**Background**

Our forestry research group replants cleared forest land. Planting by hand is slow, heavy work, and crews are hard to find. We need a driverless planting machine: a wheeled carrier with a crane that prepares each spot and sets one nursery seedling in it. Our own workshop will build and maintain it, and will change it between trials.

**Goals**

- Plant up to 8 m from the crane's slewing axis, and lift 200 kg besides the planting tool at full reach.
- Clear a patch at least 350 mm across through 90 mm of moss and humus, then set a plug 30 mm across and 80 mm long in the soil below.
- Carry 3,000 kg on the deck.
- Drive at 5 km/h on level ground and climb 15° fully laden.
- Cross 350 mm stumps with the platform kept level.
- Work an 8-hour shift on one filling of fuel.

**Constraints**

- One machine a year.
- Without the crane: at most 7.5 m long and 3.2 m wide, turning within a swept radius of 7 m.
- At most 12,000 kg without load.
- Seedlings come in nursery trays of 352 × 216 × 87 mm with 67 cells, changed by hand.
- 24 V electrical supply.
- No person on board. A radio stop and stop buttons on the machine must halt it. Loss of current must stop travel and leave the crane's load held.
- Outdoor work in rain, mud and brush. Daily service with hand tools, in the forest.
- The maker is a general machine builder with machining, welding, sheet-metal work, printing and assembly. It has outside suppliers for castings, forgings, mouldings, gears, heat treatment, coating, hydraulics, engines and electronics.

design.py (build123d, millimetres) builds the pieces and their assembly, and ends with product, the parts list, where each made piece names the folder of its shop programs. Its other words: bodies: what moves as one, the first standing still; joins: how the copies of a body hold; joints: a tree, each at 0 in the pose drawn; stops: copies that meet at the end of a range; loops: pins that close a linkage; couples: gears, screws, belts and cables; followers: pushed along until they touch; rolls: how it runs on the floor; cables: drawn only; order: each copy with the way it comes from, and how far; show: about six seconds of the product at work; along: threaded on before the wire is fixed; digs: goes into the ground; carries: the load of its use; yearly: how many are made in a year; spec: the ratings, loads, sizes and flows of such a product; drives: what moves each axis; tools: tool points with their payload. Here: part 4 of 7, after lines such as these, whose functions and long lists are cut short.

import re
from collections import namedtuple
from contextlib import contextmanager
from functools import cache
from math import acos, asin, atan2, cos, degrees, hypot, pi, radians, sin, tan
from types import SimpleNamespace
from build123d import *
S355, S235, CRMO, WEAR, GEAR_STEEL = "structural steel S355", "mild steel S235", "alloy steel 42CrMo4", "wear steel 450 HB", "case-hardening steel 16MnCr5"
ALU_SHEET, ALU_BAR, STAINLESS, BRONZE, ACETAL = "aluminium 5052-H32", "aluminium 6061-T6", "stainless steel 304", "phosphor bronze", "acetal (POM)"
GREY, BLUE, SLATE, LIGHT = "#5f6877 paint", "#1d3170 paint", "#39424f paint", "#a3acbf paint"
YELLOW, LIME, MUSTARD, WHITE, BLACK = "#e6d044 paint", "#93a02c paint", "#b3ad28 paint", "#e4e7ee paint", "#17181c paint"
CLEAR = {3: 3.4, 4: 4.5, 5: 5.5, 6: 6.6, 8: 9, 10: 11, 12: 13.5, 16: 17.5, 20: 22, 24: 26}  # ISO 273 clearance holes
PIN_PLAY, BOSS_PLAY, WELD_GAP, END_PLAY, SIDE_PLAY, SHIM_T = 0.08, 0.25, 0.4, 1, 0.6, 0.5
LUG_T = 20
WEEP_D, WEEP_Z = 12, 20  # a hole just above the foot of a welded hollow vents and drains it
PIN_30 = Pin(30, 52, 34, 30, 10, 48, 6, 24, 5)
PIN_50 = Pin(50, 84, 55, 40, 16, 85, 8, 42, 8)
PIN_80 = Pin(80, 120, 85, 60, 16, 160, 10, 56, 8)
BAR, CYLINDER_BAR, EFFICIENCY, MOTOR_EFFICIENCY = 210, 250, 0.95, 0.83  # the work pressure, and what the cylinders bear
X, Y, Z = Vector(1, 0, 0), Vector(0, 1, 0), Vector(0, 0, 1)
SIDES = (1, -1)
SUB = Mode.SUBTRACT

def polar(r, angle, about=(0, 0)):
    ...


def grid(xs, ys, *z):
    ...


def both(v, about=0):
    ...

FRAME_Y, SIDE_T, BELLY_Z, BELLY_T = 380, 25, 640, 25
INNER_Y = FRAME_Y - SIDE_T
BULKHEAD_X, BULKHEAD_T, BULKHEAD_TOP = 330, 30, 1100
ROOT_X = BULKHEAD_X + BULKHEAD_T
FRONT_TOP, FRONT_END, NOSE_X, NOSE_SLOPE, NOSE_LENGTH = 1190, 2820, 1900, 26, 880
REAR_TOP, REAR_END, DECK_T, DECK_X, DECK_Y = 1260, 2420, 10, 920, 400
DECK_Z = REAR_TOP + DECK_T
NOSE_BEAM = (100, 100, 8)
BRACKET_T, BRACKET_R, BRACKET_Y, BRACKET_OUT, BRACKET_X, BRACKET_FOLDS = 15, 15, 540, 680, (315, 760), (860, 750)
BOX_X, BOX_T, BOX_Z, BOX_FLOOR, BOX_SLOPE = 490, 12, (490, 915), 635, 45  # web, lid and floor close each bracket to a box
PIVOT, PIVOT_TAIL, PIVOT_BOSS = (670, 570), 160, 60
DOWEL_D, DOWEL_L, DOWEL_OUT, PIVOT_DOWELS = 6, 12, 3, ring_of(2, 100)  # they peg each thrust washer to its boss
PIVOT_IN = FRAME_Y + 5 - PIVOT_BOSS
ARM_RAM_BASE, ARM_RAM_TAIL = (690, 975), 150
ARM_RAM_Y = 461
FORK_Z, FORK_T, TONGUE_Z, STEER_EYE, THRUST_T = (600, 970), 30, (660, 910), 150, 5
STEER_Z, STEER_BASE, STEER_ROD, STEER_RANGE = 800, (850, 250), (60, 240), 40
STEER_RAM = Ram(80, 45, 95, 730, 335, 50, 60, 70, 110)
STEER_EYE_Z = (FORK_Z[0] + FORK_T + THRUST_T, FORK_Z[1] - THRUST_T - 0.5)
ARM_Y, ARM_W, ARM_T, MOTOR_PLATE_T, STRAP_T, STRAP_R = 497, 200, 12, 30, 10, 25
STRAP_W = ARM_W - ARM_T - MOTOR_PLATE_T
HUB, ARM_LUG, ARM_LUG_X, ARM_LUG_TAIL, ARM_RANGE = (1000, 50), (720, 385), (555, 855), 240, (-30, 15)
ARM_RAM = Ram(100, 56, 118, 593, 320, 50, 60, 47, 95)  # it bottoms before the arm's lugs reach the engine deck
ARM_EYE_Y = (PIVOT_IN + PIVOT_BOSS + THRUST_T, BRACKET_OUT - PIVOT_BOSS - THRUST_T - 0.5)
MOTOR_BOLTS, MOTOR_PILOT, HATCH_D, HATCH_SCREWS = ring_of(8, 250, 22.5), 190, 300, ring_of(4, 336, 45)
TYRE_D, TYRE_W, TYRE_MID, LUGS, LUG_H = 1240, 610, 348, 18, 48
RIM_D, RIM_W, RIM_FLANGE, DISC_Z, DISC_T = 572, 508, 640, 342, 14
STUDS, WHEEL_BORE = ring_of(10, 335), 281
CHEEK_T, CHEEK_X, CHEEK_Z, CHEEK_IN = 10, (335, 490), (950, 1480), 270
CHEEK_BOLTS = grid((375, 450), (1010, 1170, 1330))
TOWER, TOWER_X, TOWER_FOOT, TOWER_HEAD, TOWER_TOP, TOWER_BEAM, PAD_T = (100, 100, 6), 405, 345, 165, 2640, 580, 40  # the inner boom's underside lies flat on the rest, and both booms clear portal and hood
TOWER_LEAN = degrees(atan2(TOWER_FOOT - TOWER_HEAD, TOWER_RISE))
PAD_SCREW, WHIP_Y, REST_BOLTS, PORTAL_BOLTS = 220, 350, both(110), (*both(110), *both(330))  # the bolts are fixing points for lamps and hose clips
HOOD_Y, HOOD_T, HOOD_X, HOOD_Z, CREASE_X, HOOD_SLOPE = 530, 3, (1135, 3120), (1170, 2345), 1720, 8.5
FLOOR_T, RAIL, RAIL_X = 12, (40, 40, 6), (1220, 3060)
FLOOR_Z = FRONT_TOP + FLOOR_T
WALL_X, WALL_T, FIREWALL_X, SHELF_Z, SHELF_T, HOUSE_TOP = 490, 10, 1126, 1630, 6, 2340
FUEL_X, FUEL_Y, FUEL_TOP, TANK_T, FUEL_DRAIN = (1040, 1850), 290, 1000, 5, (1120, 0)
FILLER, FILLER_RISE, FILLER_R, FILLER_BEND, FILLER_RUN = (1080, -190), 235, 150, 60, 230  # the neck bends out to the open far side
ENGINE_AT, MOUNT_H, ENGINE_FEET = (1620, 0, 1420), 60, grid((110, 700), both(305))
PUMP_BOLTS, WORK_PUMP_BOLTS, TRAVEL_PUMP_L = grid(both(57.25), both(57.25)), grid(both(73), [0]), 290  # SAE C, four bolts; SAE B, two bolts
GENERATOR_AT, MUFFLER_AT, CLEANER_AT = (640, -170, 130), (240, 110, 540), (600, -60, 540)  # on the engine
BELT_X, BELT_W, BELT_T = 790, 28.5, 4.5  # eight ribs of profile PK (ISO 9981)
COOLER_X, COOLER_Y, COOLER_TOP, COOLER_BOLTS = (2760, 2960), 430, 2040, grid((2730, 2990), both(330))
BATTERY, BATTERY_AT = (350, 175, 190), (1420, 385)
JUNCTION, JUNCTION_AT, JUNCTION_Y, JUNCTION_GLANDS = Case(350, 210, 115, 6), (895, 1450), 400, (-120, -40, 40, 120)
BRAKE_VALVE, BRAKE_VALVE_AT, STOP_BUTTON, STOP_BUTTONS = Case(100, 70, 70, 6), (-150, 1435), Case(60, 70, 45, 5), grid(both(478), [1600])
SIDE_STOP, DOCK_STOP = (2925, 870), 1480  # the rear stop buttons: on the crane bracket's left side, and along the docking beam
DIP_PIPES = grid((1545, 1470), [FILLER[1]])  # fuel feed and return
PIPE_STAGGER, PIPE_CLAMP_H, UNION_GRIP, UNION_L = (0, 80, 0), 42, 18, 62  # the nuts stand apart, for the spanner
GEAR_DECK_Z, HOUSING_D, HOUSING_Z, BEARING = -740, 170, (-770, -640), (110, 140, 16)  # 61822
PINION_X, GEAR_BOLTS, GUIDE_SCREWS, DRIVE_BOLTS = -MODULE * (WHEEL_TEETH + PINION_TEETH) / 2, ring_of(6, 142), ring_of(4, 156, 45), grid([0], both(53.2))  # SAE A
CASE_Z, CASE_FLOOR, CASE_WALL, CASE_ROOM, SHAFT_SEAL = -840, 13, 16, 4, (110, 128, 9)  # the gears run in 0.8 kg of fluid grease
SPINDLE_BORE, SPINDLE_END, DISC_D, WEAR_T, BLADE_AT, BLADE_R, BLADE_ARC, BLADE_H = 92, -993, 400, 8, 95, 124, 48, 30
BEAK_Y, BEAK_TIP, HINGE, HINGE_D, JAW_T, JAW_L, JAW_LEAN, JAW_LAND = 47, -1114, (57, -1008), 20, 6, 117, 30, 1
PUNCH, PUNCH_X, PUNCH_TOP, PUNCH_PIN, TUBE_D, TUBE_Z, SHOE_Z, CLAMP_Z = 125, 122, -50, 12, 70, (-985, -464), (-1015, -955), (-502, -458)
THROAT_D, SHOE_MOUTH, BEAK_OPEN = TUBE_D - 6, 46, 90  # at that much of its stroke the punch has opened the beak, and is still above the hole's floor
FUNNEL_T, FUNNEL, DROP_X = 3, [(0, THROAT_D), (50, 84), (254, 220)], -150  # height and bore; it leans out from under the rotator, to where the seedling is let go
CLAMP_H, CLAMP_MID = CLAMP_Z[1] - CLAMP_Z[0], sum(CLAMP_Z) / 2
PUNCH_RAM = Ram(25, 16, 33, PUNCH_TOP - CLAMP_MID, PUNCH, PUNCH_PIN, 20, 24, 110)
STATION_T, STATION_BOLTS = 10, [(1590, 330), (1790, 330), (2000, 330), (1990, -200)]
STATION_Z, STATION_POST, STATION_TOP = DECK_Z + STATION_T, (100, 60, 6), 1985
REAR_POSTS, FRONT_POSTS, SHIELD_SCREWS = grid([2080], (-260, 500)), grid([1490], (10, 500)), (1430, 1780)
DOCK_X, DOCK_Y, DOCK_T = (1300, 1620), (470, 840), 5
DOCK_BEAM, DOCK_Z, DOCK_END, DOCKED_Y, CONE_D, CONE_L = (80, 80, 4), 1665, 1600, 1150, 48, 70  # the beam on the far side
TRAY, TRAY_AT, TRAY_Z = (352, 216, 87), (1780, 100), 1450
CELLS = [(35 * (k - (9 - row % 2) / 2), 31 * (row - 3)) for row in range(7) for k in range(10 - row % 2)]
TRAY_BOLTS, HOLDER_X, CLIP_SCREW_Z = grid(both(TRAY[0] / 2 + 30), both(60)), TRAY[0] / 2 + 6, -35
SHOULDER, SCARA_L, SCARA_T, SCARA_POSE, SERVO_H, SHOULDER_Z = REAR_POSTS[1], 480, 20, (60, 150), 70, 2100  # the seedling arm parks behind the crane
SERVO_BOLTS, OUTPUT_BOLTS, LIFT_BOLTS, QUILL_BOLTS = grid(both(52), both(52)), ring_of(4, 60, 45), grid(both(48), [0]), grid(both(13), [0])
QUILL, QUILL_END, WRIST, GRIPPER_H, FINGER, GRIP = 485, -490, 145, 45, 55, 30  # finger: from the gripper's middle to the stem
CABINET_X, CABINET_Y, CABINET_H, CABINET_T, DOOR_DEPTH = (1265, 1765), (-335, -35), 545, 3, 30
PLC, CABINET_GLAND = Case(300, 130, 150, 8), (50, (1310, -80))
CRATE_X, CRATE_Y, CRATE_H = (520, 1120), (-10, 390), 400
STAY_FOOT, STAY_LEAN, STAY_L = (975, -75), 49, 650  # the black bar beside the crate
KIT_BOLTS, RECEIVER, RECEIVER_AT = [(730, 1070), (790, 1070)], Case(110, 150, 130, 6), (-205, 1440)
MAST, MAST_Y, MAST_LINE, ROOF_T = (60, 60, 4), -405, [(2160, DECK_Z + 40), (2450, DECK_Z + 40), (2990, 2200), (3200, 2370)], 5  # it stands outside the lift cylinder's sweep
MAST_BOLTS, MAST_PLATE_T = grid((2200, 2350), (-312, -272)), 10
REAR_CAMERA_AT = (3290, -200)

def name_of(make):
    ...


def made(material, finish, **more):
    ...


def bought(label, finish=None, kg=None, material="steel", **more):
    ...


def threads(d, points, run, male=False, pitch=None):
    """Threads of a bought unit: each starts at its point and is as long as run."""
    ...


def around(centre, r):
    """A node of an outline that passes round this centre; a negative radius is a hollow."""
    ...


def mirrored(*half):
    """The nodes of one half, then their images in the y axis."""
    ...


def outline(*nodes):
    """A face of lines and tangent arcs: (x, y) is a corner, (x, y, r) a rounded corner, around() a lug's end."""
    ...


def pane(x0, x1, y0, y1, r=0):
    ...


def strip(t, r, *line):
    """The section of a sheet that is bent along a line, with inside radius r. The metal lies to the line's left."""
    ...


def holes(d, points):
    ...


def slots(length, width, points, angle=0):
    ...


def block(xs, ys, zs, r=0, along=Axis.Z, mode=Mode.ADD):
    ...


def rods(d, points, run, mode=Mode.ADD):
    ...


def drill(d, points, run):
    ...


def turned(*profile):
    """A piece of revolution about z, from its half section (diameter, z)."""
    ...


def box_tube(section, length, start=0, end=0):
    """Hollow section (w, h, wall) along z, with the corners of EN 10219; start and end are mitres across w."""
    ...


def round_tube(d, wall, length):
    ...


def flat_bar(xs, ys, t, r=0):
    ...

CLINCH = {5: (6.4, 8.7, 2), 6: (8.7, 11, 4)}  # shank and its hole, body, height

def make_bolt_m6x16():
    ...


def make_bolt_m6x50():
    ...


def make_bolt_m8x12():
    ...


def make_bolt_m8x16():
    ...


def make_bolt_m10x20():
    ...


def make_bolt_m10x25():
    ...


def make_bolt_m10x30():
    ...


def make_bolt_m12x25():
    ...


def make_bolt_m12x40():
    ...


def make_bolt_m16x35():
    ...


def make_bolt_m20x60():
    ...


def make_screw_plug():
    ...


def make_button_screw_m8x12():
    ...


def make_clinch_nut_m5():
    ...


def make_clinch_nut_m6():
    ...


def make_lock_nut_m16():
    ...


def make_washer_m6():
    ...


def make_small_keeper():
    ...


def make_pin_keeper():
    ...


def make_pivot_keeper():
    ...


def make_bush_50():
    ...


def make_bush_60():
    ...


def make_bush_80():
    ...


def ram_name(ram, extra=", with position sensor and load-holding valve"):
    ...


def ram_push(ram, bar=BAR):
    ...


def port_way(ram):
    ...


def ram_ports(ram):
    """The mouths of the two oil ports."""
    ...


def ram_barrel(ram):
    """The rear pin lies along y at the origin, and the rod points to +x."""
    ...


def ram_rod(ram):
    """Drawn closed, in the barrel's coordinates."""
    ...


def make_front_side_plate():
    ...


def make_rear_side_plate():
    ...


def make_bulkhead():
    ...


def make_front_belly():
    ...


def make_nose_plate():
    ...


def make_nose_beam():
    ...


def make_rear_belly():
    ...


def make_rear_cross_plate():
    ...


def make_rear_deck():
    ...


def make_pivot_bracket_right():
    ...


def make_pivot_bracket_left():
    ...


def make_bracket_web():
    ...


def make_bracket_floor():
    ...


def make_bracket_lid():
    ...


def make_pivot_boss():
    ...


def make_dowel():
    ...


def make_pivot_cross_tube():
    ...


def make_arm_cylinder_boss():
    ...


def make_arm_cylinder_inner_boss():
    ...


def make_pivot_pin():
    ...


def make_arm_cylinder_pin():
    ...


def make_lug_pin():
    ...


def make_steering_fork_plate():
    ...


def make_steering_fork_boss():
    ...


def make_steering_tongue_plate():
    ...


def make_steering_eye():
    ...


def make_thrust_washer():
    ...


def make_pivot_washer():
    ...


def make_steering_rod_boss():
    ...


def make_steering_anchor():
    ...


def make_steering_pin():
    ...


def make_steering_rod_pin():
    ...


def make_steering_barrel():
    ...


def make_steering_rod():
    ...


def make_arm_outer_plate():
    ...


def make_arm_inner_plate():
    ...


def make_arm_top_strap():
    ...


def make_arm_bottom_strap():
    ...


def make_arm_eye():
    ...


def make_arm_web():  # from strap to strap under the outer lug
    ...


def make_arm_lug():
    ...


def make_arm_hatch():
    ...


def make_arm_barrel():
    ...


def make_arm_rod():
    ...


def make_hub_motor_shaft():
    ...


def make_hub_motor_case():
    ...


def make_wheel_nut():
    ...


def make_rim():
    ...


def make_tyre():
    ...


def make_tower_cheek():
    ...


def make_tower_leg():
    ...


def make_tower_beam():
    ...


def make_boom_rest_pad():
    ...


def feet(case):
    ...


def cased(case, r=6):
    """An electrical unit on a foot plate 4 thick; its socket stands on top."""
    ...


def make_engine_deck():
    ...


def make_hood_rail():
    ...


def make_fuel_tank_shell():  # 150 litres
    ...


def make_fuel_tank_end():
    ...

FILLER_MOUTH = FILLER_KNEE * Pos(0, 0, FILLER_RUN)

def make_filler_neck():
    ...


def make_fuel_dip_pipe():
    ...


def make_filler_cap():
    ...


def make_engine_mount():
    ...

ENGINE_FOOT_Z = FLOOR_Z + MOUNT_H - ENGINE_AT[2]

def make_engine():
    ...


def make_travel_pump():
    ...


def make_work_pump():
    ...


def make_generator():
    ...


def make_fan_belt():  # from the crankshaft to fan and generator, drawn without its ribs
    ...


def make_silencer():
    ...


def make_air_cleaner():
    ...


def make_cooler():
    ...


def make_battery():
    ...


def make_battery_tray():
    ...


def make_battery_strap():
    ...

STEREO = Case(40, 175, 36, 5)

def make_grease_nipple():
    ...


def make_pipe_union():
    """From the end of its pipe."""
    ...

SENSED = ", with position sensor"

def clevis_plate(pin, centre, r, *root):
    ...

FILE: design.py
@bought("radial shaft seal DIN 3760 AS 110 x 128 x 9, NBR, with dust lip", "black rubber", 0.06, "rubber NBR")
def make_shaft_seal():
    shaft, seat, width = SHAFT_SEAL
    return turned((shaft - 0.6, 0), (seat + 0.3, 0), (seat + 0.3, width), (seat - 5, width), (seat - 5, 3), (shaft + 5, 3), (shaft + 5, width - 2), (shaft - 0.6, width - 2))


# the beak: shut, it holds the seedling and bores the centre hole; the punch's shoe pushes it open
@made(WEAR, "#55585f paint")
def make_beak_cheek():
    with BuildPart() as part:
        with BuildSketch():
            add(outline(*mirrored((75, SPINDLE_END), (75, HINGE[1] - 6, 10), around((0, BEAK_TIP + 8), 8))))
            holes(CLEAR[8], grid(both(HINGE[0]), [HINGE[1]]))
        extrude(amount=WEAR_T)
    return part.part


def beak_jaw_blank():
    return flat_bar((HINGE_D / 2, JAW_L), both(BEAK_Y - END_PLAY), JAW_T)


@made(WEAR, "#55585f paint")
def make_beak_jaw():
    with BuildPart() as part:
        add(beak_jaw_blank())
        split(bisect_by=Plane((JAW_L, 0, JAW_LAND), z_dir=(tan(radians(JAW_LEAN)), 0, 1)), keep=Keep.BOTTOM)  # the two bevels meet
    return part.part


SPRING_HINGE = f"weld-on spring hinge {HINGE_D} x {2 * BEAK_Y}, sealed, closing with 1 N m, {JAW_LEAN} degrees between its stops"
AXLE_ENDS = [(8, [(0, 0, s * BEAK_Y)], -Z * s * 16) for s in SIDES]


def sector(r, start, end, length, mode):
    with BuildSketch(mode=Mode.PRIVATE) as fan:
        add(outline((0, 0), polar(r, start), polar(r, (start + end) / 2), polar(r, end)))
    extrude(fan.sketch, amount=length / 2, both=True, mode=mode)


@bought(SPRING_HINGE, "steel", 0.08, threads=[t for end in AXLE_ENDS for t in threads(*end)])
def make_hinge_axle():
    with BuildPart() as part:
        rods(13, [(0, 0, -BEAK_Y)], Z * 2 * BEAK_Y)
        sector(8.2, 165, 195, 40, Mode.ADD)  # its stop
        for end in AXLE_ENDS:
            drill(*end)
    return part.part


@bought(SPRING_HINGE, "steel", 0.12, "mild steel S235")
def make_hinge_barrel():
    with BuildPart() as part:
        rods(HINGE_D, [(0, 0, END_PLAY - BEAK_Y)], Z * 2 * (BEAK_Y - END_PLAY))
        drill(13.1, [(0, 0, -BEAK_Y)], Z * 2 * BEAK_Y)
        sector(8.7, 165 - JAW_LEAN, 195, 40.4, SUB)
    return part.part


# seedling tube and punch
@made(BRONZE, "bronze")
def make_tube_guide():
    bore = TUBE_D + 0.6  # for a drawn tube
    with BuildPart() as part:
        add(turned((bore + 2, -90), (86, -90), (86, 0), (HOUSING_D, 0), (HOUSING_D, 8), (bore + 2, 8), (bore, 7), (bore, -89)))
        drill(CLEAR[6], GUIDE_SCREWS, Z * 8)
    return part.part


@made(STAINLESS, "stainless steel")
def make_seedling_tube():
    return round_tube(TUBE_D, 3, TUBE_Z[1] - TUBE_Z[0])


@made(STAINLESS, "stainless steel")
def make_punch_shoe():
    """Its broad face firms the soil close round the plug. The bore widens from the mouth upward, so soil can't wedge in it."""
    d, bore, length, seat = SPINDLE_BORE - 3, TUBE_D + WELD_GAP, SHOE_Z[1] - SHOE_Z[0], TUBE_Z[0] - SHOE_Z[0]
    return turned((SHOE_MOUTH, 0), (d - 4, 0), (d, 2), (d, length - 12), (d - 12, length), (bore + 2, length), (bore, length - 1), (bore, seat), (THROAT_D + 1, seat), (SHOE_MOUTH, 2))  # the taper leads it back into the spindle


COLLAR_OUT = 94


@made(STAINLESS, "stainless steel")
def make_funnel_collar():
    bore, seat, d = TUBE_D + WELD_GAP, TUBE_Z[1] - CLAMP_Z[0], COLLAR_OUT
    with BuildPart() as part:
        add(turned((bore + 2, 0), (d - 2, 0), (d, 1), (d, CLAMP_H - 1), (d - 2, CLAMP_H), (THROAT_D + 2, CLAMP_H), (THROAT_D, CLAMP_H - 1), (THROAT_D, seat), (bore, seat), (bore, 1)))  # its shoulder pushes the tube
        drill(8, [(0, -d, CLAMP_H / 2)], Y * 2 * d)
    return part.part


@made("PA12", "grey plastic")
def make_funnel():
    """Its far wall is upright and its near wall leans 34 degrees; both run straight into the bore. The collar's two bolts peg its skirt."""
    with BuildPart() as part:
        rods(COLLAR_OUT + 7, [(0, 0, 4)], -Z * (CLAMP_H - 4))
        for wall, mode in ((FUNNEL_T, Mode.ADD), (0, SUB)):
            for z, d in FUNNEL:
                with BuildSketch(Plane(((THROAT_D - d) / 2, 0, z))):
                    Circle(d / 2 + wall)
            loft(ruled=True, mode=mode)
        drill(COLLAR_OUT + 0.6, [(0, 0, 0)], -Z * CLAMP_H)
        block((0, COLLAR_OUT), both(22), (0, -CLAMP_H), mode=SUB)  # for the punch's lugs
        drill(CLEAR[8], [(0, -COLLAR_OUT, -CLAMP_H / 2)], Y * 2 * COLLAR_OUT)
    return part.part


@made(STAINLESS, "stainless steel")
def make_punch_lug():
    x = ((COLLAR_OUT / 2) ** 2 - (PUNCH_RAM.eye / 2 + SHIM_T) ** 2) ** 0.5 + 0.05
    return clevis_plate(PUNCH_PIN, (PUNCH_X, CLAMP_MID), 17, (x, CLAMP_Z[1] - 3), (x, CLAMP_Z[0] + 3))


@bought(ram_name(PUNCH_RAM, SENSED), "#e2df7c paint", 1.3)
def make_punch_barrel():
    return ram_barrel(PUNCH_RAM)


@bought(ram_name(PUNCH_RAM, SENSED), "chrome", 0.8)
def make_punch_rod():
    return ram_rod(PUNCH_RAM)


# ---------------------------------------------------------------- seedling station
POST_END, GUSSET_T, RAIL_L = STATION_POST[0] / 2, 5, 600
STRUT_RISE, STRUT_FOOT = 560, 100
STRUT_RUN = FRONT_POSTS[1][1] - STATION_POST[1] / 2 - STRUT_FOOT


@made(S235, LIGHT)
def make_station_base():
    with BuildPart() as part:
        with BuildSketch():
            add(outline((1425, -30, 10), (1790, -30, 10), (1790, -300, 10), (2145, -300, 10), (2145, 545, 10), (1425, 545, 10)))
            holes(CLEAR[10], STATION_BOLTS)
            holes(8, [(TRAY_AT[0] + x, TRAY_AT[1] + y) for x, y in TRAY_BOLTS])
        extrude(amount=STATION_T)
    return part.part


def station_post(top):
    with BuildPart() as part:
        add(box_tube(STATION_POST, top - STATION_Z))
        drill(6, [(POST_END, 0, z - STATION_Z) for z in SHIELD_SCREWS], -X * STATION_POST[2])
        drill(WEEP_D, [(-POST_END, 0, WEEP_Z)], X * STATION_POST[2])
    return part.part


@made(S235, LIGHT)
def make_station_post():
    return station_post(STATION_TOP)


@made(S235, LIGHT)
def make_station_strut():
    lean = degrees(atan2(STRUT_RUN, STRUT_RISE))
    return box_tube((80, 80, 4), hypot(STRUT_RUN, STRUT_RISE), lean, lean - 90)


@made(S235, LIGHT)
def make_lifting_ear():
    with BuildPart() as part:
        with BuildSketch():
            add(outline((-22, -40), (22, -40), (38, 10), around((0, 85), 22), (-38, 10)))
            holes(22, [(0, 80)])
        extrude(amount=6)
    return part.part


@made(S235, LIGHT)
def make_station_gusset():
    with BuildPart() as part:
        with BuildSketch():
            add(outline((-290, 1918), (220, 1918), (-20, 2150, 40), (-290, 2010)))  # the raised gripper swings past over its slope
            slots(90, 40, [(-130, 2020)], 30)
            holes(44, [(-15, 2070), (60, 1995), (-30, 1975), (130, 1955)])
        extrude(amount=GUSSET_T)
    return part.part


@made(S235, "#d5d8e6 paint")
def make_station_rail():
    return round_tube(30, 3, RAIL_L)


@bought("photo-electric seedling sensor with rail clamp, 24 V", "#22252c plastic", 0.2, "PBT")
def make_seedling_sensor():
    with BuildPart() as part:
        block(both(24), (-24, 70), (-15, 30), 5)
        drill(30, [(0, 0, 0)], Z * 30)
    return part.part


def station_shield(posts):
    (_, near), (_, far) = posts
    with BuildPart() as part:
        with BuildSketch():
            add(outline((near - 30, 1385, 5), (far + 30, 1385, 5), (far + 30, 1820, 5), (320, 1915, 5), (near - 30, 1915, 5)))
            holes(CLEAR[6], grid((near, far), SHIELD_SCREWS))
        extrude(amount=3)
    return part.part


@made(S235, MUSTARD)
def make_rear_shield():
    return station_shield(REAR_POSTS)


@made(S235, MUSTARD)
def make_front_shield():
    return station_shield(FRONT_POSTS)


@made(S235, "#c3ccdf paint")
def make_docking_shelf():
    with BuildPart() as part:
        with BuildSketch():
            add(strip(DOCK_T, 8, (DOCK_Y[0], STATION_TOP), (DOCK_Y[1], STATION_TOP), (DOCK_Y[1] + 25, STATION_TOP + 60)))
        extrude(amount=DOCK_X[1] - DOCK_X[0])
    return part.part


@bought("edge protection profile 25 x 40 with steel clip", "black rubber", 0.3, "rubber EPDM")
def make_dock_buffer():
    with BuildPart() as part:
        block((-12, 12 + DOCK_T), (-20, 24), (0, DOCK_X[1] - DOCK_X[0]), 8)
        block((0, DOCK_T), (-20, 0), (0, DOCK_X[1] - DOCK_X[0]), mode=SUB)
    return part.part


DOCK_ROOT, DOCK_FACE = REAR_POSTS[1][1] + STATION_POST[1] / 2, REAR_POSTS[1][0] + DOCK_BEAM[0] / 2


@made(S235, LIGHT)
def make_dock_beam():
    with BuildPart() as part:
        add(box_tube(DOCK_BEAM, DOCK_END - DOCK_ROOT))
        drill(5, [(-DOCK_BEAM[0] / 2, y, DOCK_STOP - DOCK_ROOT + x) for x, y in feet(STOP_BUTTON)], X * DOCK_BEAM[2])
    return part.part


@made(S355, LIGHT)
def make_dock_cone():
    """Two of them enter the head's shield, and hold the funnel in its place under the gripper."""
    return turned((0, 0), (CONE_D, 0), (CONE_D, 12), (6, CONE_L), (0, CONE_L))


@made(ALU_SHEET, "aluminium")
def make_tray_holder():
    x, top = HOLDER_X, TRAY_Z - STATION_Z - 3
    with BuildPart() as part:
        with BuildSketch(Plane.XZ):
            add(strip(3, 4, (-x - 40, 0), (-x, 0), (-x, top), (x, top), (x, 0), (x + 40, 0)))
        extrude(amount=TRAY[1] / 2 + 10, both=True)
        drill(CLEAR[8], TRAY_BOLTS, Z * 3)
        drill(21, grid(both(9 * 17.5), both(93), top), Z * 3)  # these locate the tray
        drill(CLINCH[6][0], [(-TRAY[0], 0, TRAY_Z - STATION_Z + CLIP_SCREW_Z)], X * 2 * TRAY[0])
    return part.part


@made(STAINLESS, "stainless steel")
def make_tray_clip():  # holds the tray's rim down, and swings aside once its screw is eased
    x, top = HOLDER_X + 5, TRAY[2] + 2
    with BuildPart() as part:
        with BuildSketch(Plane.XZ):
            add(strip(2, 3, (x, CLIP_SCREW_Z - 15), (x, top), (TRAY[0] / 2 - 14, top)))
        extrude(amount=12, both=True)
        drill(CLEAR[6], [(x, 0, CLIP_SCREW_Z)], -X * 2)
    return part.part


@bought("knurled thumb screw DIN 464 M6 x 12", "stainless steel", 0.03, "stainless steel", threads=threads(6, [(0, 0, 0)], -Z * 12, True))
def make_thumb_screw():
    return turned((0, -12), (6, -12), (6, 0), (12, 0), (12, 10), (24, 10), (24, 15), (0, 15))


@bought("nursery tray, 67 cells, 352 x 216 x 87", "black plastic", 0.55, "PP", prop=True)
def make_seedling_tray():
    with BuildPart() as part:
        block(both(TRAY[0] / 2), both(TRAY[1] / 2 + 3), (0, TRAY[2]), 8)
        rods(20, grid(both(9 * 17.5), both(93), 0), -Z * 8)
        drill(31, [(*p, TRAY[2]) for p in CELLS], -Z * (TRAY[2] - 4))
    return part.part


@made(S235, LIGHT)
def make_arm_post():  # the station's far rear corner
    return station_post(SHOULDER_Z - 10)


@made(S235, LIGHT)
def make_arm_post_cap():
    with BuildPart() as part:
        with BuildSketch():
            RectangleRounded(134, 134, 8)
            holes(6, SERVO_BOLTS)
        extrude(amount=10)
    return part.part


SERVO = "servo gear unit 24 V 100 W, 1:100, 40 N m, with encoder and brake"


@bought(SERVO, BLACK, 1.6, "aluminium")
def make_servo_case():
    with BuildPart() as part:
        block(both(64), both(64), (0, 6), 8)
        rods(104, [(0, 0, 6)], Z * (SERVO_H - 14))
        drill(80.1, [(0, 0, SERVO_H - 30)], Z * 22)
        drill(CLEAR[6], SERVO_BOLTS, Z * 6)
    return part.part


@bought(SERVO, "steel", 0.6, threads=threads(6, [(*p, SERVO_H) for p in OUTPUT_BOLTS], -Z * 12))
def make_servo_output():
    with BuildPart() as part:
        rods(80, [(0, 0, SERVO_H - 29.8)], Z * 29.8)
        drill(6, [(*p, SERVO_H) for p in OUTPUT_BOLTS], -Z * 12)
    return part.part


def scara_link(end):
    add(outline(around((0, 0), 48), around((SCARA_L, 0), end)))
    holes(CLEAR[6], OUTPUT_BOLTS)
    holes(44, grid((110, 190, 270, 350), [0]))


@made(ALU_BAR, "aluminium")
def make_upper_link():
    with BuildPart() as part:
        with BuildSketch():
            scara_link(84)
            holes(6, [(SCARA_L + x, y) for x, y in SERVO_BOLTS])
        extrude(amount=SCARA_T)
    return part.part


@made(ALU_BAR, "aluminium")
def make_lower_link():
    with BuildPart() as part:
        with BuildSketch():
            scara_link(60)
            holes(50, [(SCARA_L, 0)])
            holes(6, [(SCARA_L + x, y) for x, y in LIFT_BOLTS])
        extrude(amount=SCARA_T)
    return part.part


LIFT_UNIT = f"linear servo unit with guided square rod, 24 V 60 W, 150 N, stroke {QUILL}, with encoder and brake"


@bought(LIFT_UNIT, "aluminium", 1.4, "aluminium")
def make_quill_drive():
    with BuildPart() as part:
        block(both(58), both(36), (0, 6), 6)
        block(both(36), both(35), (6, 110), 8)
        block(both(15.1), both(15.1), (0, 110), mode=SUB)
        drill(CLEAR[6], LIFT_BOLTS, Z * 6)
    return part.part


@bought(LIFT_UNIT, "steel", 1.1, threads=threads(6, [(*p, QUILL_END - 15) for p in QUILL_BOLTS], Z * 12))
def make_quill():
    with BuildPart() as part:
        block(both(15), both(15), (QUILL_END, 110))
        rods(46, [(0, 0, 110)], Z * 8)
        rods(46, [(0, 0, -QUILL)], Z * (QUILL_END - 15 + QUILL))
        drill(6, [(*p, QUILL_END - 15) for p in QUILL_BOLTS], Z * 12)
    return part.part


@made(ALU_SHEET, "aluminium")
def make_wrist_plate():
    with BuildPart() as part:
        with BuildSketch():
            add(outline(around((0, 0), 28), around((WRIST, 0), 28)))
            holes(CLEAR[6], QUILL_BOLTS + [(WRIST + x, y) for x, y in QUILL_BOLTS])
        extrude(amount=8)
    return part.part


GRIPPER = f"servo gripper with motor, 24 V 10 W, 20 N, stroke {GRIP}, with soft fingers"  # they take the stem from the side, just above the plug; the tray is emptied from the wrist's side


@bought(GRIPPER, BLACK, 0.4, "aluminium", threads=threads(6, QUILL_BOLTS, -Z * 10))
def make_gripper_body():
    with BuildPart() as part:
        block(both(22), (-28, 48), (-GRIPPER_H, 0), 4)
        block((22, FINGER + 15), (-9, -0.5), (-GRIPPER_H, -25))
        block((12, 22), (0.5, 9 + GRIP), (-GRIPPER_H + 4.9, -24.9), mode=SUB)
        block((-12.1, 12.1), (0.5, 9 + GRIP), (-GRIPPER_H + 2.9, -19.9), mode=SUB)
        drill(6, QUILL_BOLTS, -Z * 10)
    return part.part


@bought(GRIPPER, "aluminium", 0.05, "aluminium")
def make_gripper_jaw():
    with BuildPart() as part:
        block(both(12), (0.5, 9), (-GRIPPER_H + 3, -20))
        block((12, FINGER + 15), (0.5, 9), (-GRIPPER_H + 5, -25))
    return part.part


# the planter's cabinet, from its middle on the deck
CAB_X, CAB_Y = (CABINET_X[1] - CABINET_X[0]) / 2, (CABINET_Y[1] - CABINET_Y[0]) / 2
CAB_IN, CABINET_HOLE = CAB_X - CABINET_T - 0.5, (CABINET_GLAND[1][0] - sum(CABINET_X) / 2, CABINET_GLAND[1][1] - sum(CABINET_Y) / 2)
DOOR_SCREWS = [(-CAB_Y + 19, z) for z in (90, CABINET_H - 90)]
LOCK, LOCK_LUG_T = (45 - CAB_X, 265), 10


@made(S235, LIME)
def make_cabinet_shell():
    front = -CAB_Y + 8
    with BuildPart() as part:
        with BuildSketch(Plane.XY.offset(CABINET_T)):
            add(strip(CABINET_T, 4, (CAB_IN, front), (CAB_IN, CAB_Y), (-CAB_IN, CAB_Y), (-CAB_IN, front)))
        extrude(amount=CABINET_H - 2 * CABINET_T)
        drill(CLINCH[5][0], [(-CAB_X, y, z) for y, z in DOOR_SCREWS], X * 2 * CAB_X)
    return part.part


def cabinet_plate():
    add(outline((-CAB_IN, CABINET_T - CAB_Y + 0.5, 4), (CAB_IN, CABINET_T - CAB_Y + 0.5, 4), (CAB_IN, CAB_Y, 7), (-CAB_IN, CAB_Y, 7)))


@made(S235, LIME)
def make_cabinet_floor():
    with BuildPart() as part:
        with BuildSketch():
            cabinet_plate()
            holes(CLEAR[8], feet(PLC))
            holes(CABINET_GLAND[0], [CABINET_HOLE])
        extrude(amount=CABINET_T)
    return part.part


@made(S235, "#b5c464 paint")
def make_cabinet_roof():
    with BuildPart() as part:
        with BuildSketch():
            cabinet_plate()
            holes(20, [(0, 0)])
        extrude(amount=CABINET_T)
    return part.part


@made(S235, LIME)
def make_cabinet_door():
    with BuildPart() as part:
        with BuildSketch(Plane.XY.offset(1)):
            add(strip(CABINET_T, 4, (-CAB_X, DOOR_DEPTH - CAB_Y), (-CAB_X, -CAB_Y), (CAB_X, -CAB_Y), (CAB_X, DOOR_DEPTH - CAB_Y)))
        extrude(amount=CABINET_H - 1)
        drill(CLEAR[5], [(-CAB_X, y, z) for y, z in DOOR_SCREWS], X * 2 * CAB_X)
        drill(CLEAR[8], [(LOCK[0], -CAB_Y, LOCK[1])], Y * CABINET_T)
    return part.part


@made(S235, LIME)
def make_lock_lug():
    with BuildPart() as part:
        with BuildSketch():
            add(outline(*((CABINET_T - CAB_IN, z) for z in both(30, LOCK[1])), around(LOCK, 16)))
            holes(8, [LOCK])
        extrude(amount=LOCK_LUG_T)
    return part.part


@bought("screw lock M8 with wing handle and key cylinder", "black plastic", 0.09, "zinc", threads=threads(8, [(0, 0, 0)], -Z * 16, True))
def make_cabinet_lock():
    with BuildPart() as part:
        add(turned((0, -16), (8, -16), (8, 0), (34, 0), (34, 5), (26, 9), (26, 22), (0, 22)))
        block(both(5), both(32), (9, 32), 6, Axis.X)
        block(both(1), both(4), (26, 32), mode=SUB)  # keyway
    return part.part


@bought("Wi-Fi puck antenna with adhesive pad", "black plastic", 0.1, "ASA")
def make_puck_antenna():
    return turned((0, -12), (19, -12), (19, 0), (72, 0), (68, 24, 8), (0, 24))


@bought("planter PLC with three servo drivers and gripper output, 24 V 15 A, IP65", "#8a8d94 plastic", 4, "PC-ABS")
def make_planter_controller():
    return cased(PLC)


@bought("stacking crate 600 x 400 x 400", "#a9b0c4 plastic", 3.2, "PP", prop=True)
def make_crate():
    x, y = (CRATE_X[1] - CRATE_X[0]) / 2, (CRATE_Y[1] - CRATE_Y[0]) / 2
    with BuildPart() as part:
        with BuildSketch():
            RectangleRounded(2 * x - 90, 2 * y - 90, 20)
        with BuildSketch(Plane.XY.offset(CRATE_H)):
            RectangleRounded(2 * x - 30, 2 * y - 30, 20)
        loft()
        block(both(x), both(y), (CRATE_H - 25, CRATE_H), 25)
        block(both(x - 14), both(y - 14), (CRATE_H - 130, CRATE_H - 120), 25)
        with BuildSketch(Plane.XY.offset(5)):
            RectangleRounded(2 * x - 98, 2 * y - 98, 16)
        with BuildSketch(Plane.XY.offset(CRATE_H)):
            RectangleRounded(2 * x - 38, 2 * y - 38, 16)
        loft(mode=SUB)
        block(both(x), both(60), (CRATE_H - 85, CRATE_H - 50), 15, Axis.X, SUB)  # hand holes
    return part.part


@bought("first-aid and spill kit box with bracket", "#2f6fd0 plastic", 1.5, "PP")
def make_kit_box():
    """From the inside of the side plate; z runs inward and y up."""
    with BuildPart() as part:
        block(both(50), (-22, 110), (0, 6))
        block(both(115), (90, 135), (-280, 60), 12, Axis.Y)
        block(both(128), (135, 155), (-292, 72), 18, Axis.Y)
        block((-70, 105), (155, 172), (-250, 30), 18, Axis.Y)  # the lid's raised field
        block(both(8, 20), (172, 184), (-180, -40), 5, Axis.X)  # handle
        drill(CLEAR[10], grid(both(30), [0]), Z * 6)
    return part.part


@made(S235, BLACK)
def make_hose_stay():  # it leans out over the hoses, which are slung from it when the frames are parted
    return box_tube(MAST, STAY_L, -STAY_LEAN)


@made(S235, BLACK)
def make_receiver_stay():
    y, z = RECEIVER_AT
    with BuildPart() as part:
        with BuildSketch():
            add(outline((y - 40, 1010), (y + 40, 1010), (y + 40, z - 130, 20), (y + 80, z - 85, 10), (y + 80, z + 80, 10), (y - 62, z + 80, 10), (y - 62, z - 85, 10), (y - 40, z - 130, 20)))
            holes(6, [(y + 10 + u, z + v) for u, v in feet(RECEIVER)])
        extrude(amount=8)
    return part.part


@bought("radio stop receiver with mushroom stop button, two channels, 24 V", "#f0c020 plastic", 1.2, "PC")
def make_stop_receiver():
    with BuildPart() as part:
        add(cased(RECEIVER, 22))
        rods(40, [(0, 0, RECEIVER.z + 12)], Z * 16)
    return part.part


# the rear camera's arm
MAST_ANGLES = [degrees(atan2(b[1] - a[1], b[0] - a[0])) for a, b in zip(MAST_LINE, MAST_LINE[1:])]
MAST_LENGTHS = [hypot(b[0] - a[0], b[1] - a[1]) for a, b in zip(MAST_LINE, MAST_LINE[1:])]
MAST_MITRES = [(b - a) / 2 for a, b in zip(MAST_ANGLES, MAST_ANGLES[1:])]


@made(S235, BLACK)
def make_mast_plate():
    with BuildPart() as part:
        with BuildSketch():
            add(pane(2170, 2380, MAST_Y - MAST[1] / 2 - 5, -252, 10))
            holes(CLEAR[10], MAST_BOLTS)
        extrude(amount=MAST_PLATE_T)
    return part.part


@made(S235, BLACK)
def make_mast_foot():
    return box_tube(MAST, MAST_LENGTHS[0], 0, -MAST_MITRES[0])


@made(S235, BLACK)
def make_mast():
    return box_tube(MAST, MAST_LENGTHS[1], MAST_MITRES[0], -MAST_MITRES[1])


@made(S235, "#8b8f98 paint")
def make_mast_top():
    return box_tube(MAST, MAST_LENGTHS[2], MAST_MITRES[1], MAST_ANGLES[2] - 90)


@made(S235, "#79808f paint")
def make_camera_roof():
    with BuildPart() as part:
        with BuildSketch():
            add(pane(3140, 3380, MAST_Y - 40, -70, 8))
            holes(5, [(REAR_CAMERA_AT[0] + x, REAR_CAMERA_AT[1] + y) for x, y in feet(STEREO)])
        extrude(amount=ROOF_T)
    return part.part


# ---------------------------------------------------------------- the build sheet: where each copy stands, what holds it, and in which order it goes on
PLACES, BODIES, JOINS, ORDER = {}, {"front frame": []}, [], []
JOINTS, STOPS, FOLLOWERS, LOOPS, COUPLES, DRIVES, CABLES = [], [], [], [], [], [], []
now = SimpleNamespace(at=Location(), body="front frame", steps=ORDER, aside=None)

def facing(point, way, x=None):
    """A place whose z points along way."""
    return Location(Plane(Vector(point), x_dir=x or (Y if abs(Vector(way).normalized().X) > 0.9 else X - way * (way.X / way.dot(way))), z_dir=way))


def upright(y, t):
    """For a plate drawn in (x, z) that fills y to y + t."""
    return facing((0, max(y, y + t), 0), -Y)


def across(x):
    """For a plate drawn in (y, z)."""
    return facing((x, 0, 0), X)


def sideways(point, y, s, angle=0):
    """On the face y of a plate drawn in (x, z), looking out to side s."""
    return facing((point[0], s * y, point[1]), Y * s, Vector(cos(radians(angle)), 0, sin(radians(angle))))


def world(point, at=None):
    return ((at or now.at) * Pos(Vector(point))).position


def heading(way, at=None):
    return world(way, at) - world((0, 0, 0), at)


def numbers(v):
    return [round(c, 9) for c in v]


@contextmanager
def on(body, at=None):
    before = now.body, now.at
    now.body, now.at = body, at or now.at
    yield
    now.body, now.at = before


@contextmanager
def group(name, way, travel=1500, then=None):
    """What is built aside, and then put on as one; then: a second move, if it goes round a corner."""
    outer, now.steps = now.steps, []
    yield
    outer.append({"group": name, "steps": now.steps})
    now.steps = outer
    if then:
        now.steps.append({"put": ["@" + name], "path": [numbers(heading(move)) for move in (way * travel, then)]})
    else:
        step(["@" + name], heading(way), travel)


def step(names, way, travel):
    now.steps.append({"put": names, "from": numbers(way.normalized()), "travel": travel, **({"aside": now.aside} if now.aside else {})} if now.steps else {"put": names})


@contextmanager
def drawn_out(way, *bodies):
    """These bodies are pulled out of their place meanwhile."""
    now.aside = {name: numbers(heading(way)) for body in bodies for name in BODIES[body]}
    yield
    now.aside = None


def join(name, **kinds):
    for kind, others in kinds.items():
        JOINS.extend([name, other, kind] for other in ([others] if isinstance(others, str) else others))


def enter(make, place, body=None):
    places = PLACES.setdefault(make, [])
    places.append(now.at * place)
    name = f"{name_of(make)}-{len(places)}"
    BODIES.setdefault(body or now.body, []).append(name)
    return name


def put(make, place=Location(), way=None, travel=400, **joins):
    """One copy, which comes along its own z unless a way is given."""
    name = enter(make, place)
    step([name], heading(way or heading(Z, place)), travel)
    join(name, **joins)
    return name


def put_round(make, place, *moves):
    """One copy that goes round a corner; the moves lead from its place outward."""
    name = enter(make, place)
    now.steps.append({"put": [name], "path": [numbers(heading(move)) for move in moves]})
    return name


def put_unit(parts, way, travel=400):
    """The parts (make, place, body) of one bought unit."""
    names = [enter(*part) for part in parts]
    step(names, heading(way), travel)
    return names


def fasten(make, face, points=((0, 0),), travel=70):
    names = [enter(make, face * Pos(Vector(p))) for p in points]
    for batch in [names] if travel > 45 else [[name] for name in names]:
        step(batch, heading(heading(Z, face)), travel)
    return names


def clinch(d, sheet, face, points):
    """Captive nuts in the far face of thin sheet; face looks away from the screws' heads."""
    for name in fasten({5: make_clinch_nut_m5, 6: make_clinch_nut_m6}[d], face, points):
        join(name, press=sheet)


def keep_pin(pin, face, short=None):
    """A keeper, bolted to the end of a pin and to the face that the pin is flush with. short: the tail's screw, where the usual one would come through."""
    small = pin is PIN_30
    put(make_small_keeper if small else make_pivot_keeper if pin is PIN_80 else make_pin_keeper, face, travel=40)
    fasten(make_bolt_m10x20 if small else make_bolt_m16x35, face * Pos(0, 0, pin.keeper_t))
    fasten(short or (make_bolt_m6x16 if small else make_bolt_m10x20 if pin is PIN_80 else make_bolt_m8x16), face * Pos(pin.tail, 0, pin.keeper_t))


def lock_pin(make, pin, face, travel=420, short=None):
    put(make, face, travel=travel)
    keep_pin(pin, face, short)


def press_bushes(pin, eye, place, length, outer=None):
    make = {50: make_bush_50, 60: make_bush_60, 80: make_bush_80}[pin.d]
    put(make, place * Pos(0, 0, length - pin.bush - 1), travel=100, press=eye)
    put(make, place * Pos(0, 0, pin.bush + 1) * Rot(180, 0, 0), travel=100, press=eye)
    put(make_grease_nipple, place * facing(((outer or pin.boss) / 2, 0, length / 2), X), travel=20)


def lay_pipe(make, size, port, unit):
    """A bent pipe in the cutting ring of a port, with a union at its end. Gives where its hose starts, and a point further on."""
    pipe, end = put(make, port, travel=60, crimp=unit), port * facing((size[1], 0, size[0]), X, Y)
    put(make_pipe_union, end, travel=25, crimp=pipe)
    return [(now.body, world((0, 0, UNION_L - UNION_GRIP + on_by), now.at * end)) for on_by in (0, 80)]


def joint(name, kind, parent, child, at, axis, span=None, **more):
    JOINTS.append({"name": name, "type": kind, "on": parent, "moves": child, "at": numbers(world(at)), "axis": numbers(heading(axis)), **({"range": list(span)} if span else {}), **more})


def drive(name, by, rated, peak, speed, **more):
    DRIVES.append({"joint": name, "by": list(by), "rated": round(rated), "peak": round(peak), "speed": speed, **more})


def cylinder(name, ram, barrel, rod, parent, base, child, tip, axis, way, travel=400, rod_eye=None):
    """A cylinder between two pins along axis: its barrel swings on parent, and its rod closes the loop on child."""
    base, tip = Vector(base), Vector(tip)
    along, out = (tip - base).normalized(), (tip - base).length - ram.closed
    place = facing(base, along.cross(axis), along)
    parts = put_unit([(barrel, place, f"{name} barrel"), *((make, place * Pos(out, 0, 0), f"{name} rod") for make in (rod, rod_eye) if make)], way, travel)
    joint(f"{name} cylinder", "hinge", parent, f"{name} barrel", base, axis)
    joint(f"{name} stroke", "slide", f"{name} barrel", f"{name} rod", base, along, (round(-out, 1), round(ram.stroke - out, 1)))
    LOOPS.append({"between": [f"{name} rod", child], "at": numbers(world(tip)), "axis": numbers(heading(axis))})
    return SimpleNamespace(parts=parts[:2], place=place, body=f"{name} barrel", ports=[world(p, now.at * place) for p in ram_ports(ram)], up=heading(port_way(ram), now.at * place), along=heading(along))


def torque(ram, pivot, base, tip, bar=BAR):
    """N m that a cylinder gives about a pivot; all three are points of one plane."""
    return ram_push(ram, bar) * abs((Vector(base) - Vector(pivot)).cross((Vector(tip) - Vector(base)).normalized()).Z) / 1000


FRONT, REAR, PIVOT_SEATS = Rot(0, 0, 180), Location(), {}


def frame_root(belly, side_plate):
    """What both frames share: sides, bulkhead, pivot brackets and bosses."""
    floor = put(belly, Pos(0, 0, BELLY_Z))
    sides = [put(side_plate, upright(s * INNER_Y, s * SIDE_T), Y * s, weld=floor) for s in SIDES]
    bulkhead = put(make_bulkhead, across(BULKHEAD_X), -X, weld=[floor, *sides])
    inner = [put(make_pivot_boss, sideways(PIVOT, PIVOT_IN, s), weld=side) for s, side in zip(SIDES, sides)]
    put(make_pivot_cross_tube, sideways(PIVOT, -PIVOT_IN, 1), -Z, weld=inner)
    for s, side, make in zip(SIDES, sides, (make_pivot_bracket_right, make_pivot_bracket_left)):
        put(make_arm_cylinder_inner_boss, sideways(ARM_RAM_BASE, INNER_Y, s), weld=side)
        web = put(make_bracket_web, facing((BOX_X + BRACKET_T * (s < 0), 0, 0), X * s, Y * s), Y * s, weld=side)
        under = put(make_bracket_floor, Pos(ROOT_X, s * (FRAME_Y + BRACKET_OUT - BRACKET_T) / 2, BOX_FLOOR) * Rot(0, BOX_SLOPE, 0), Y * s, weld=side)
        lid = put(make_bracket_lid, Pos(0, s * (FRAME_Y + BRACKET_Y - BRACKET_T) / 2, BOX_Z[1] - BOX_T), Y * s, weld=[side, bulkhead, web])
        bracket = put(make, way=Y * s, weld=[bulkhead, web, under, lid])
        PIVOT_SEATS[now.body, s] = inner[s < 0], put(make_pivot_boss, sideways(PIVOT, -BRACKET_OUT, -s), Y * s, weld=bracket)
        put(make_arm_cylinder_boss, sideways(ARM_RAM_BASE, ARM_RAM_Y + ARM_RAM.eye / 2 + END_PLAY, s), weld=bracket)
    return floor, sides, bulkhead


def tower_cheek(s):
    return Pos(sum(CHEEK_X) / 2, 0, 0) * Rot(0, 0, 90 - 90 * s)


def bolt_cheeks():
    for s in SIDES:
        for p in CHEEK_BOLTS:
            fasten(make_bolt_m12x25, sideways(p, BRACKET_Y + CHEEK_T, s))


def corner(name, frame, s):
    """A wheel arm with its cylinder, hub motor and wheel."""
    arm, wheel, lug, hub = f"{name} arm", f"{name} wheel", Vector(PIVOT) + Vector(ARM_LUG), Vector(PIVOT) + Vector(HUB)
    ram = cylinder(arm, ARM_RAM, make_arm_barrel, make_arm_rod, frame, (ARM_RAM_BASE[0], s * ARM_RAM_Y, ARM_RAM_BASE[1]), arm, (lug.X, s * ARM_RAM_Y, lug.Y), Y, X, 900)
    lock_pin(make_arm_cylinder_pin, PIN_50, sideways(ARM_RAM_BASE, BRACKET_Y, s, ARM_RAM_TAIL))
    inside, outside = both(ARM_W / 2, ARM_Y)
    tyre_way = heading(Y * s).Y
    for seat, face in zip(PIVOT_SEATS[frame, s], (sideways(PIVOT, PIVOT_IN + PIVOT_BOSS, s), sideways(PIVOT, PIVOT_BOSS - BRACKET_OUT, -s))):
        for dowel in fasten(make_dowel, face * Pos(0, 0, DOWEL_OUT - DOWEL_L), PIVOT_DOWELS):
            join(dowel, press=seat)
        put_round(make_pivot_washer, face, heading(Z, face) * 20, -Z * 300)
    with on(arm, now.at * Pos(PIVOT[0], 0, PIVOT[1])), group(arm, -Z, 700):
        outer = put(make_arm_outer_plate, upright(s * outside, -s * MOTOR_PLATE_T))
        straps = [put(make, upright(s * (inside + ARM_T), s * STRAP_W), -Y * s, weld=outer) for make in (make_arm_top_strap, make_arm_bottom_strap)]
        put(make_arm_web, upright(s * (ARM_RAM_Y + ARM_RAM.eye / 2 + END_PLAY + (LUG_T - ARM_T) / 2), s * ARM_T), -Y * s, weld=straps)
        inner = put(make_arm_inner_plate, upright(s * inside, s * ARM_T), -Y * s, weld=straps)
        eye = put(make_arm_eye, sideways((0, 0), ARM_EYE_Y[0], s, 130), weld=[inner, outer])
        for k in SIDES:
            put(make_arm_lug, upright(s * ARM_RAM_Y + k * (ARM_RAM.eye / 2 + END_PLAY), k * LUG_T), Z, weld=straps[0])
        press_bushes(PIN_80, eye, sideways((0, 0), ARM_EYE_Y[0], s, 130), ARM_EYE_Y[1] - ARM_EYE_Y[0])
        axle = sideways(HUB, outside, s)
        motor = put_unit([(make_hub_motor_shaft, axle, arm), (make_hub_motor_case, axle, wheel)], Y * s)
        fasten(make_bolt_m20x60, sideways(HUB, MOTOR_PLATE_T - outside, -s), MOTOR_BOLTS, 300)
        put(make_arm_hatch, sideways(HUB, -inside, -s))
        fasten(make_button_screw_m8x12, sideways(HUB, 3 - inside, -s), HATCH_SCREWS)
    with on(arm):
        lock_pin(make_lug_pin, PIN_50, sideways((lug.X, lug.Y), ARM_RAM_Y + ARM_RAM.eye / 2 + END_PLAY + LUG_T, s, ARM_LUG_TAIL))
    lock_pin(make_pivot_pin, PIN_80, sideways(PIVOT, BRACKET_OUT, s, PIVOT_TAIL))
    with on(wheel):
        axle = sideways((hub.X, hub.Y), outside, s, 180)
        with group(wheel, Y * s, 800):
            rim = put(make_rim, axle)
            put(make_tyre, axle * Pos(0, 0, TYRE_MID) * Rot(90 + 90 * tyre_way, 0, 0), Y * s, 700, press=rim)
        fasten(make_wheel_nut, axle * Pos(0, 0, DISC_Z + DISC_T), STUDS, 300)
    joint(arm, "hinge", frame, arm, (PIVOT[0], s * ARM_Y, PIVOT[1]), -Y, ARM_RANGE)
    joint(wheel, "hinge", arm, wheel, (hub.X, s * (outside + 200), hub.Y), Y * (s * tyre_way))
    push = torque(ARM_RAM, PIVOT, ARM_RAM_BASE, lug)
    drive(arm, ram.parts, push, 1.15 * push, 10, brake=True)
    drive(wheel, motor, 10000, 12000, 150, brake=True)
    return ram


# the front frame
with on("front frame", FRONT):
    front_floor, front_sides, front_bulkhead = frame_root(make_front_belly, make_front_side_plate)
    put(make_nose_plate, Pos(NOSE_X + 2, 0, BELLY_Z) * Rot(0, -NOSE_SLOPE, 0), weld=front_sides)
    put(make_nose_beam, facing((FRONT_END - 160, -INNER_Y, FRONT_TOP - NOSE_BEAM[0] / 2), Y), Z, weld=front_sides)
    for z in FORK_Z:
        plate = put(make_steering_fork_plate, Pos(0, 0, z), -X, weld=front_bulkhead)
        put(make_steering_fork_boss, Pos(0, 0, z), travel=100, weld=plate)
    for s, side in zip(SIDES, front_sides):
        for k in (-1, 1):
            middle = STEER_Z + k * (STEER_RAM.eye / 2 + END_PLAY + LUG_T / 2)
            put(make_steering_anchor, Pos(STEER_BASE[0], s * STEER_BASE[1], middle) * Rot(90 - 90 * s, 0, 0) * Pos(0, 0, -LUG_T / 2), Z, 600, weld=side)
    tank = put(make_fuel_tank_shell, across(FUEL_X[0] + TANK_T), Z, 700, weld=front_floor)
    for x in (FUEL_X[0], FUEL_X[1] - TANK_T):
        put(make_fuel_tank_end, across(x), Z, 700, weld=[tank, front_floor])
    for p in DIP_PIPES:
        put(make_fuel_dip_pipe, Pos(*p, FUEL_TOP), travel=500, weld=tank)
    deck = put(make_engine_deck, Pos(0, 0, FRONT_TOP), weld=front_sides)
    for s in SIDES:
        put(make_hood_rail, facing((RAIL_X[s > 0], s * (HOOD_Y - HOOD_T), FLOOR_Z), -X * s, -Y * s), Z, weld=deck)
        put(make_battery_tray, Pos(BATTERY_AT[0], s * BATTERY_AT[1], FLOOR_Z), weld=deck)
    neck = put(make_filler_neck, Pos(*FILLER, FUEL_TOP - TANK_T), weld=tank)
    put(make_filler_cap, Pos(*FILLER, FUEL_TOP - TANK_T) * FILLER_MOUTH, travel=60, press=neck)
    fasten(make_screw_plug, facing((*FUEL_DRAIN, BELLY_Z), -Z))
    steering = []
    for s, side in zip(SIDES, ("left", "right")):
        base, tip = (STEER_BASE[0], s * STEER_BASE[1], STEER_Z), (-STEER_ROD[0], s * STEER_ROD[1], STEER_Z)
        steering.append(cylinder(f"{side} steering", STEER_RAM, make_steering_barrel, make_steering_rod, "front frame", base, "rear frame", tip, -Z * s, -X, 700))
        lock_pin(make_lug_pin, PIN_50, Pos(base) * Pos(0, 0, STEER_RAM.eye / 2 + END_PLAY + LUG_T) * Rot(0, 0, s * 55), 600)

# the rear frame
with on("rear frame", REAR):
    with group("rear frame", X):
        rear_floor, rear_sides, rear_bulkhead = frame_root(make_rear_belly, make_rear_side_plate)
        put(make_rear_cross_plate, across(REAR_END - 40), X, weld=[rear_floor, *rear_sides])
        rear_deck = put(make_rear_deck, Pos(0, 0, REAR_TOP), weld=rear_sides)
        put(make_receiver_stay, across(ROOT_X), X, 100, weld=rear_bulkhead)
        put(make_hose_stay, Pos(*STAY_FOOT, DECK_Z) * Rot(0, -STAY_LEAN, 0), Z, weld=rear_deck)
        tongues = []
        for z, k in zip(TONGUE_Z, (-1, 1)):
            tongues.append(put(make_steering_tongue_plate, Pos(0, 0, z), -X, weld=rear_bulkhead))
            for s in SIDES:
                put(make_steering_rod_boss, facing((STEER_ROD[0], s * STEER_ROD[1], STEER_Z + k * (STEER_RAM.eye / 2 + END_PLAY)), Z * k), weld=tongues[-1])
        steering_eye = put(make_steering_eye, Pos(0, 0, STEER_EYE_Z[0]) * Rot(0, 0, -135), weld=tongues)
        press_bushes(PIN_80, steering_eye, Pos(0, 0, STEER_EYE_Z[0]) * Rot(0, 0, -135), STEER_EYE_Z[1] - STEER_EYE_Z[0], STEER_EYE)

# the steering joint
with on("front frame", FRONT):
    for z in (STEER_EYE_Z[0] - THRUST_T, STEER_EYE_Z[1]):
        put(make_thrust_washer, Pos(0, 0, z), Y)
    lock_pin(make_steering_pin, PIN_80, Pos(0, 0, FORK_Z[1] + FORK_T))
    joint("steering", "hinge", "front frame", "rear frame", (0, 0, STEER_Z), Z, both(STEER_RANGE))
    for s in SIDES:
        with on("rear frame", REAR):
            lock_pin(make_steering_rod_pin, PIN_50, Pos(STEER_ROD[0], s * STEER_ROD[1], TONGUE_Z[1] + FORK_T))
    steer_torque = torque(STEER_RAM, (0, 0), STEER_BASE, (-STEER_ROD[0], STEER_ROD[1])) * (2 - (STEER_RAM.rod / STEER_RAM.bore) ** 2)
    drive("steering", steering[0].parts, steer_torque, 1.15 * steer_torque, 15)  # both cylinders drive, and one is named

# arms and wheels
arm_rams = {}
for end, place, order in (("front", FRONT, ("left", "right")), ("rear", REAR, ("right", "left"))):
    with on(f"{end} frame", place):
        for s, side in zip(SIDES, order):
            arm_rams[end, s] = corner(f"{end} {side}", f"{end} frame", s)

# the boom rest
with on("rear frame", REAR):
    with group("boom rest", Z):
        beam = put(make_tower_beam, facing((TOWER_X, -TOWER_BEAM / 2, TOWER_TOP - TOWER[0] / 2), Y, Z))
        for s in SIDES:
            leg = put(make_tower_leg, Pos(TOWER_X, s * TOWER_FOOT, CHEEK_Z[1]) * Rot(0, 0, -90 * s) * Rot(0, TOWER_LEAN, 0) * Rot(0, 0, 180), -Z, weld=beam)
            put(make_tower_cheek, tower_cheek(s), -Z, weld=leg)
        put(make_boom_rest_pad, Pos(TOWER_X, 0, TOWER_TOP))
        for make, z in ((make_washer_m6, 0), (make_bolt_m6x50, 1.6)):
            fasten(make, Pos(TOWER_X, 0, TOWER_TOP + PAD_T + z), grid([0], both(PAD_SCREW)))
        fasten(make_bolt_m10x20, facing((TOWER_X + TOWER[1] / 2, 0, TOWER_TOP - TOWER[0] / 2), X), grid(REST_BOLTS, [0]))
    bolt_cheeks()

# power unit
with on("front frame", FRONT):
    ENGINE = Pos(ENGINE_AT)
    TRAVEL_PUMP = ENGINE * facing((0, 0, 0), -X, -Y)
    WORK_PUMP = TRAVEL_PUMP * Pos(0, 0, TRAVEL_PUMP_L)
    GENERATOR = ENGINE * facing(GENERATOR_AT, -Y)
    fasten(make_engine_mount, Pos(ENGINE_AT[0], 0, FLOOR_Z), ENGINE_FEET)
    for x, y in ENGINE_FEET:
        put_round(make_lock_nut_m16, facing((ENGINE_AT[0] + x, y, FRONT_TOP), -Z), -Z * 50, -Y * y, Z * 400)
    with group("power unit", Z):
        put(make_engine, ENGINE)
        put(make_travel_pump, TRAVEL_PUMP)
        fasten(make_bolt_m12x40, TRAVEL_PUMP * Pos(0, 0, 20), PUMP_BOLTS, 45)
        put(make_work_pump, WORK_PUMP)
        fasten(make_bolt_m12x40, WORK_PUMP * Pos(0, 0, 20), WORK_PUMP_BOLTS, 45)
        put(make_generator, GENERATOR)
        fasten(make_bolt_m10x30, GENERATOR * Pos(0, 0, 12), grid([0], both(95)))
        now.steps.append({"put": [enter(make_fan_belt, ENGINE * across(BELT_X))], "in_place": "threaded"})  # over the fan, blade by blade
        for make, at in ((make_silencer, MUFFLER_AT), (make_air_cleaner, CLEANER_AT)):
            put(make, ENGINE * Pos(at))
            fasten(make_bolt_m10x25, ENGINE * Pos(at) * Pos(0, 0, 10), grid(both(70), [0]), 28)
    fasten(make_lock_nut_m16, ENGINE * Pos(0, 0, ENGINE_FOOT_Z + 20), ENGINE_FEET, 40)
    put(make_cooler, way=X, travel=500)
    fasten(make_bolt_m10x20, Pos(0, 0, FLOOR_Z + 8), COOLER_BOLTS, 70)
    for s in SIDES:
        place = Pos(BATTERY_AT[0], s * BATTERY_AT[1], FLOOR_Z)
        put(make_battery, place * Pos(0, 0, 3))
        put(make_battery_strap, place)
        fasten(make_bolt_m8x12, place * Pos(0, 0, 3), grid(both(BATTERY[0] / 2 + 28), [0]))

# the blue portal with valve wall, cabinet and oil tank
ON_WALL = lambda y, z: facing((WALL_X, y, z), -X, -Y)
JUNCTION_BOX = sideways(JUNCTION_AT, JUNCTION_Y, 1)
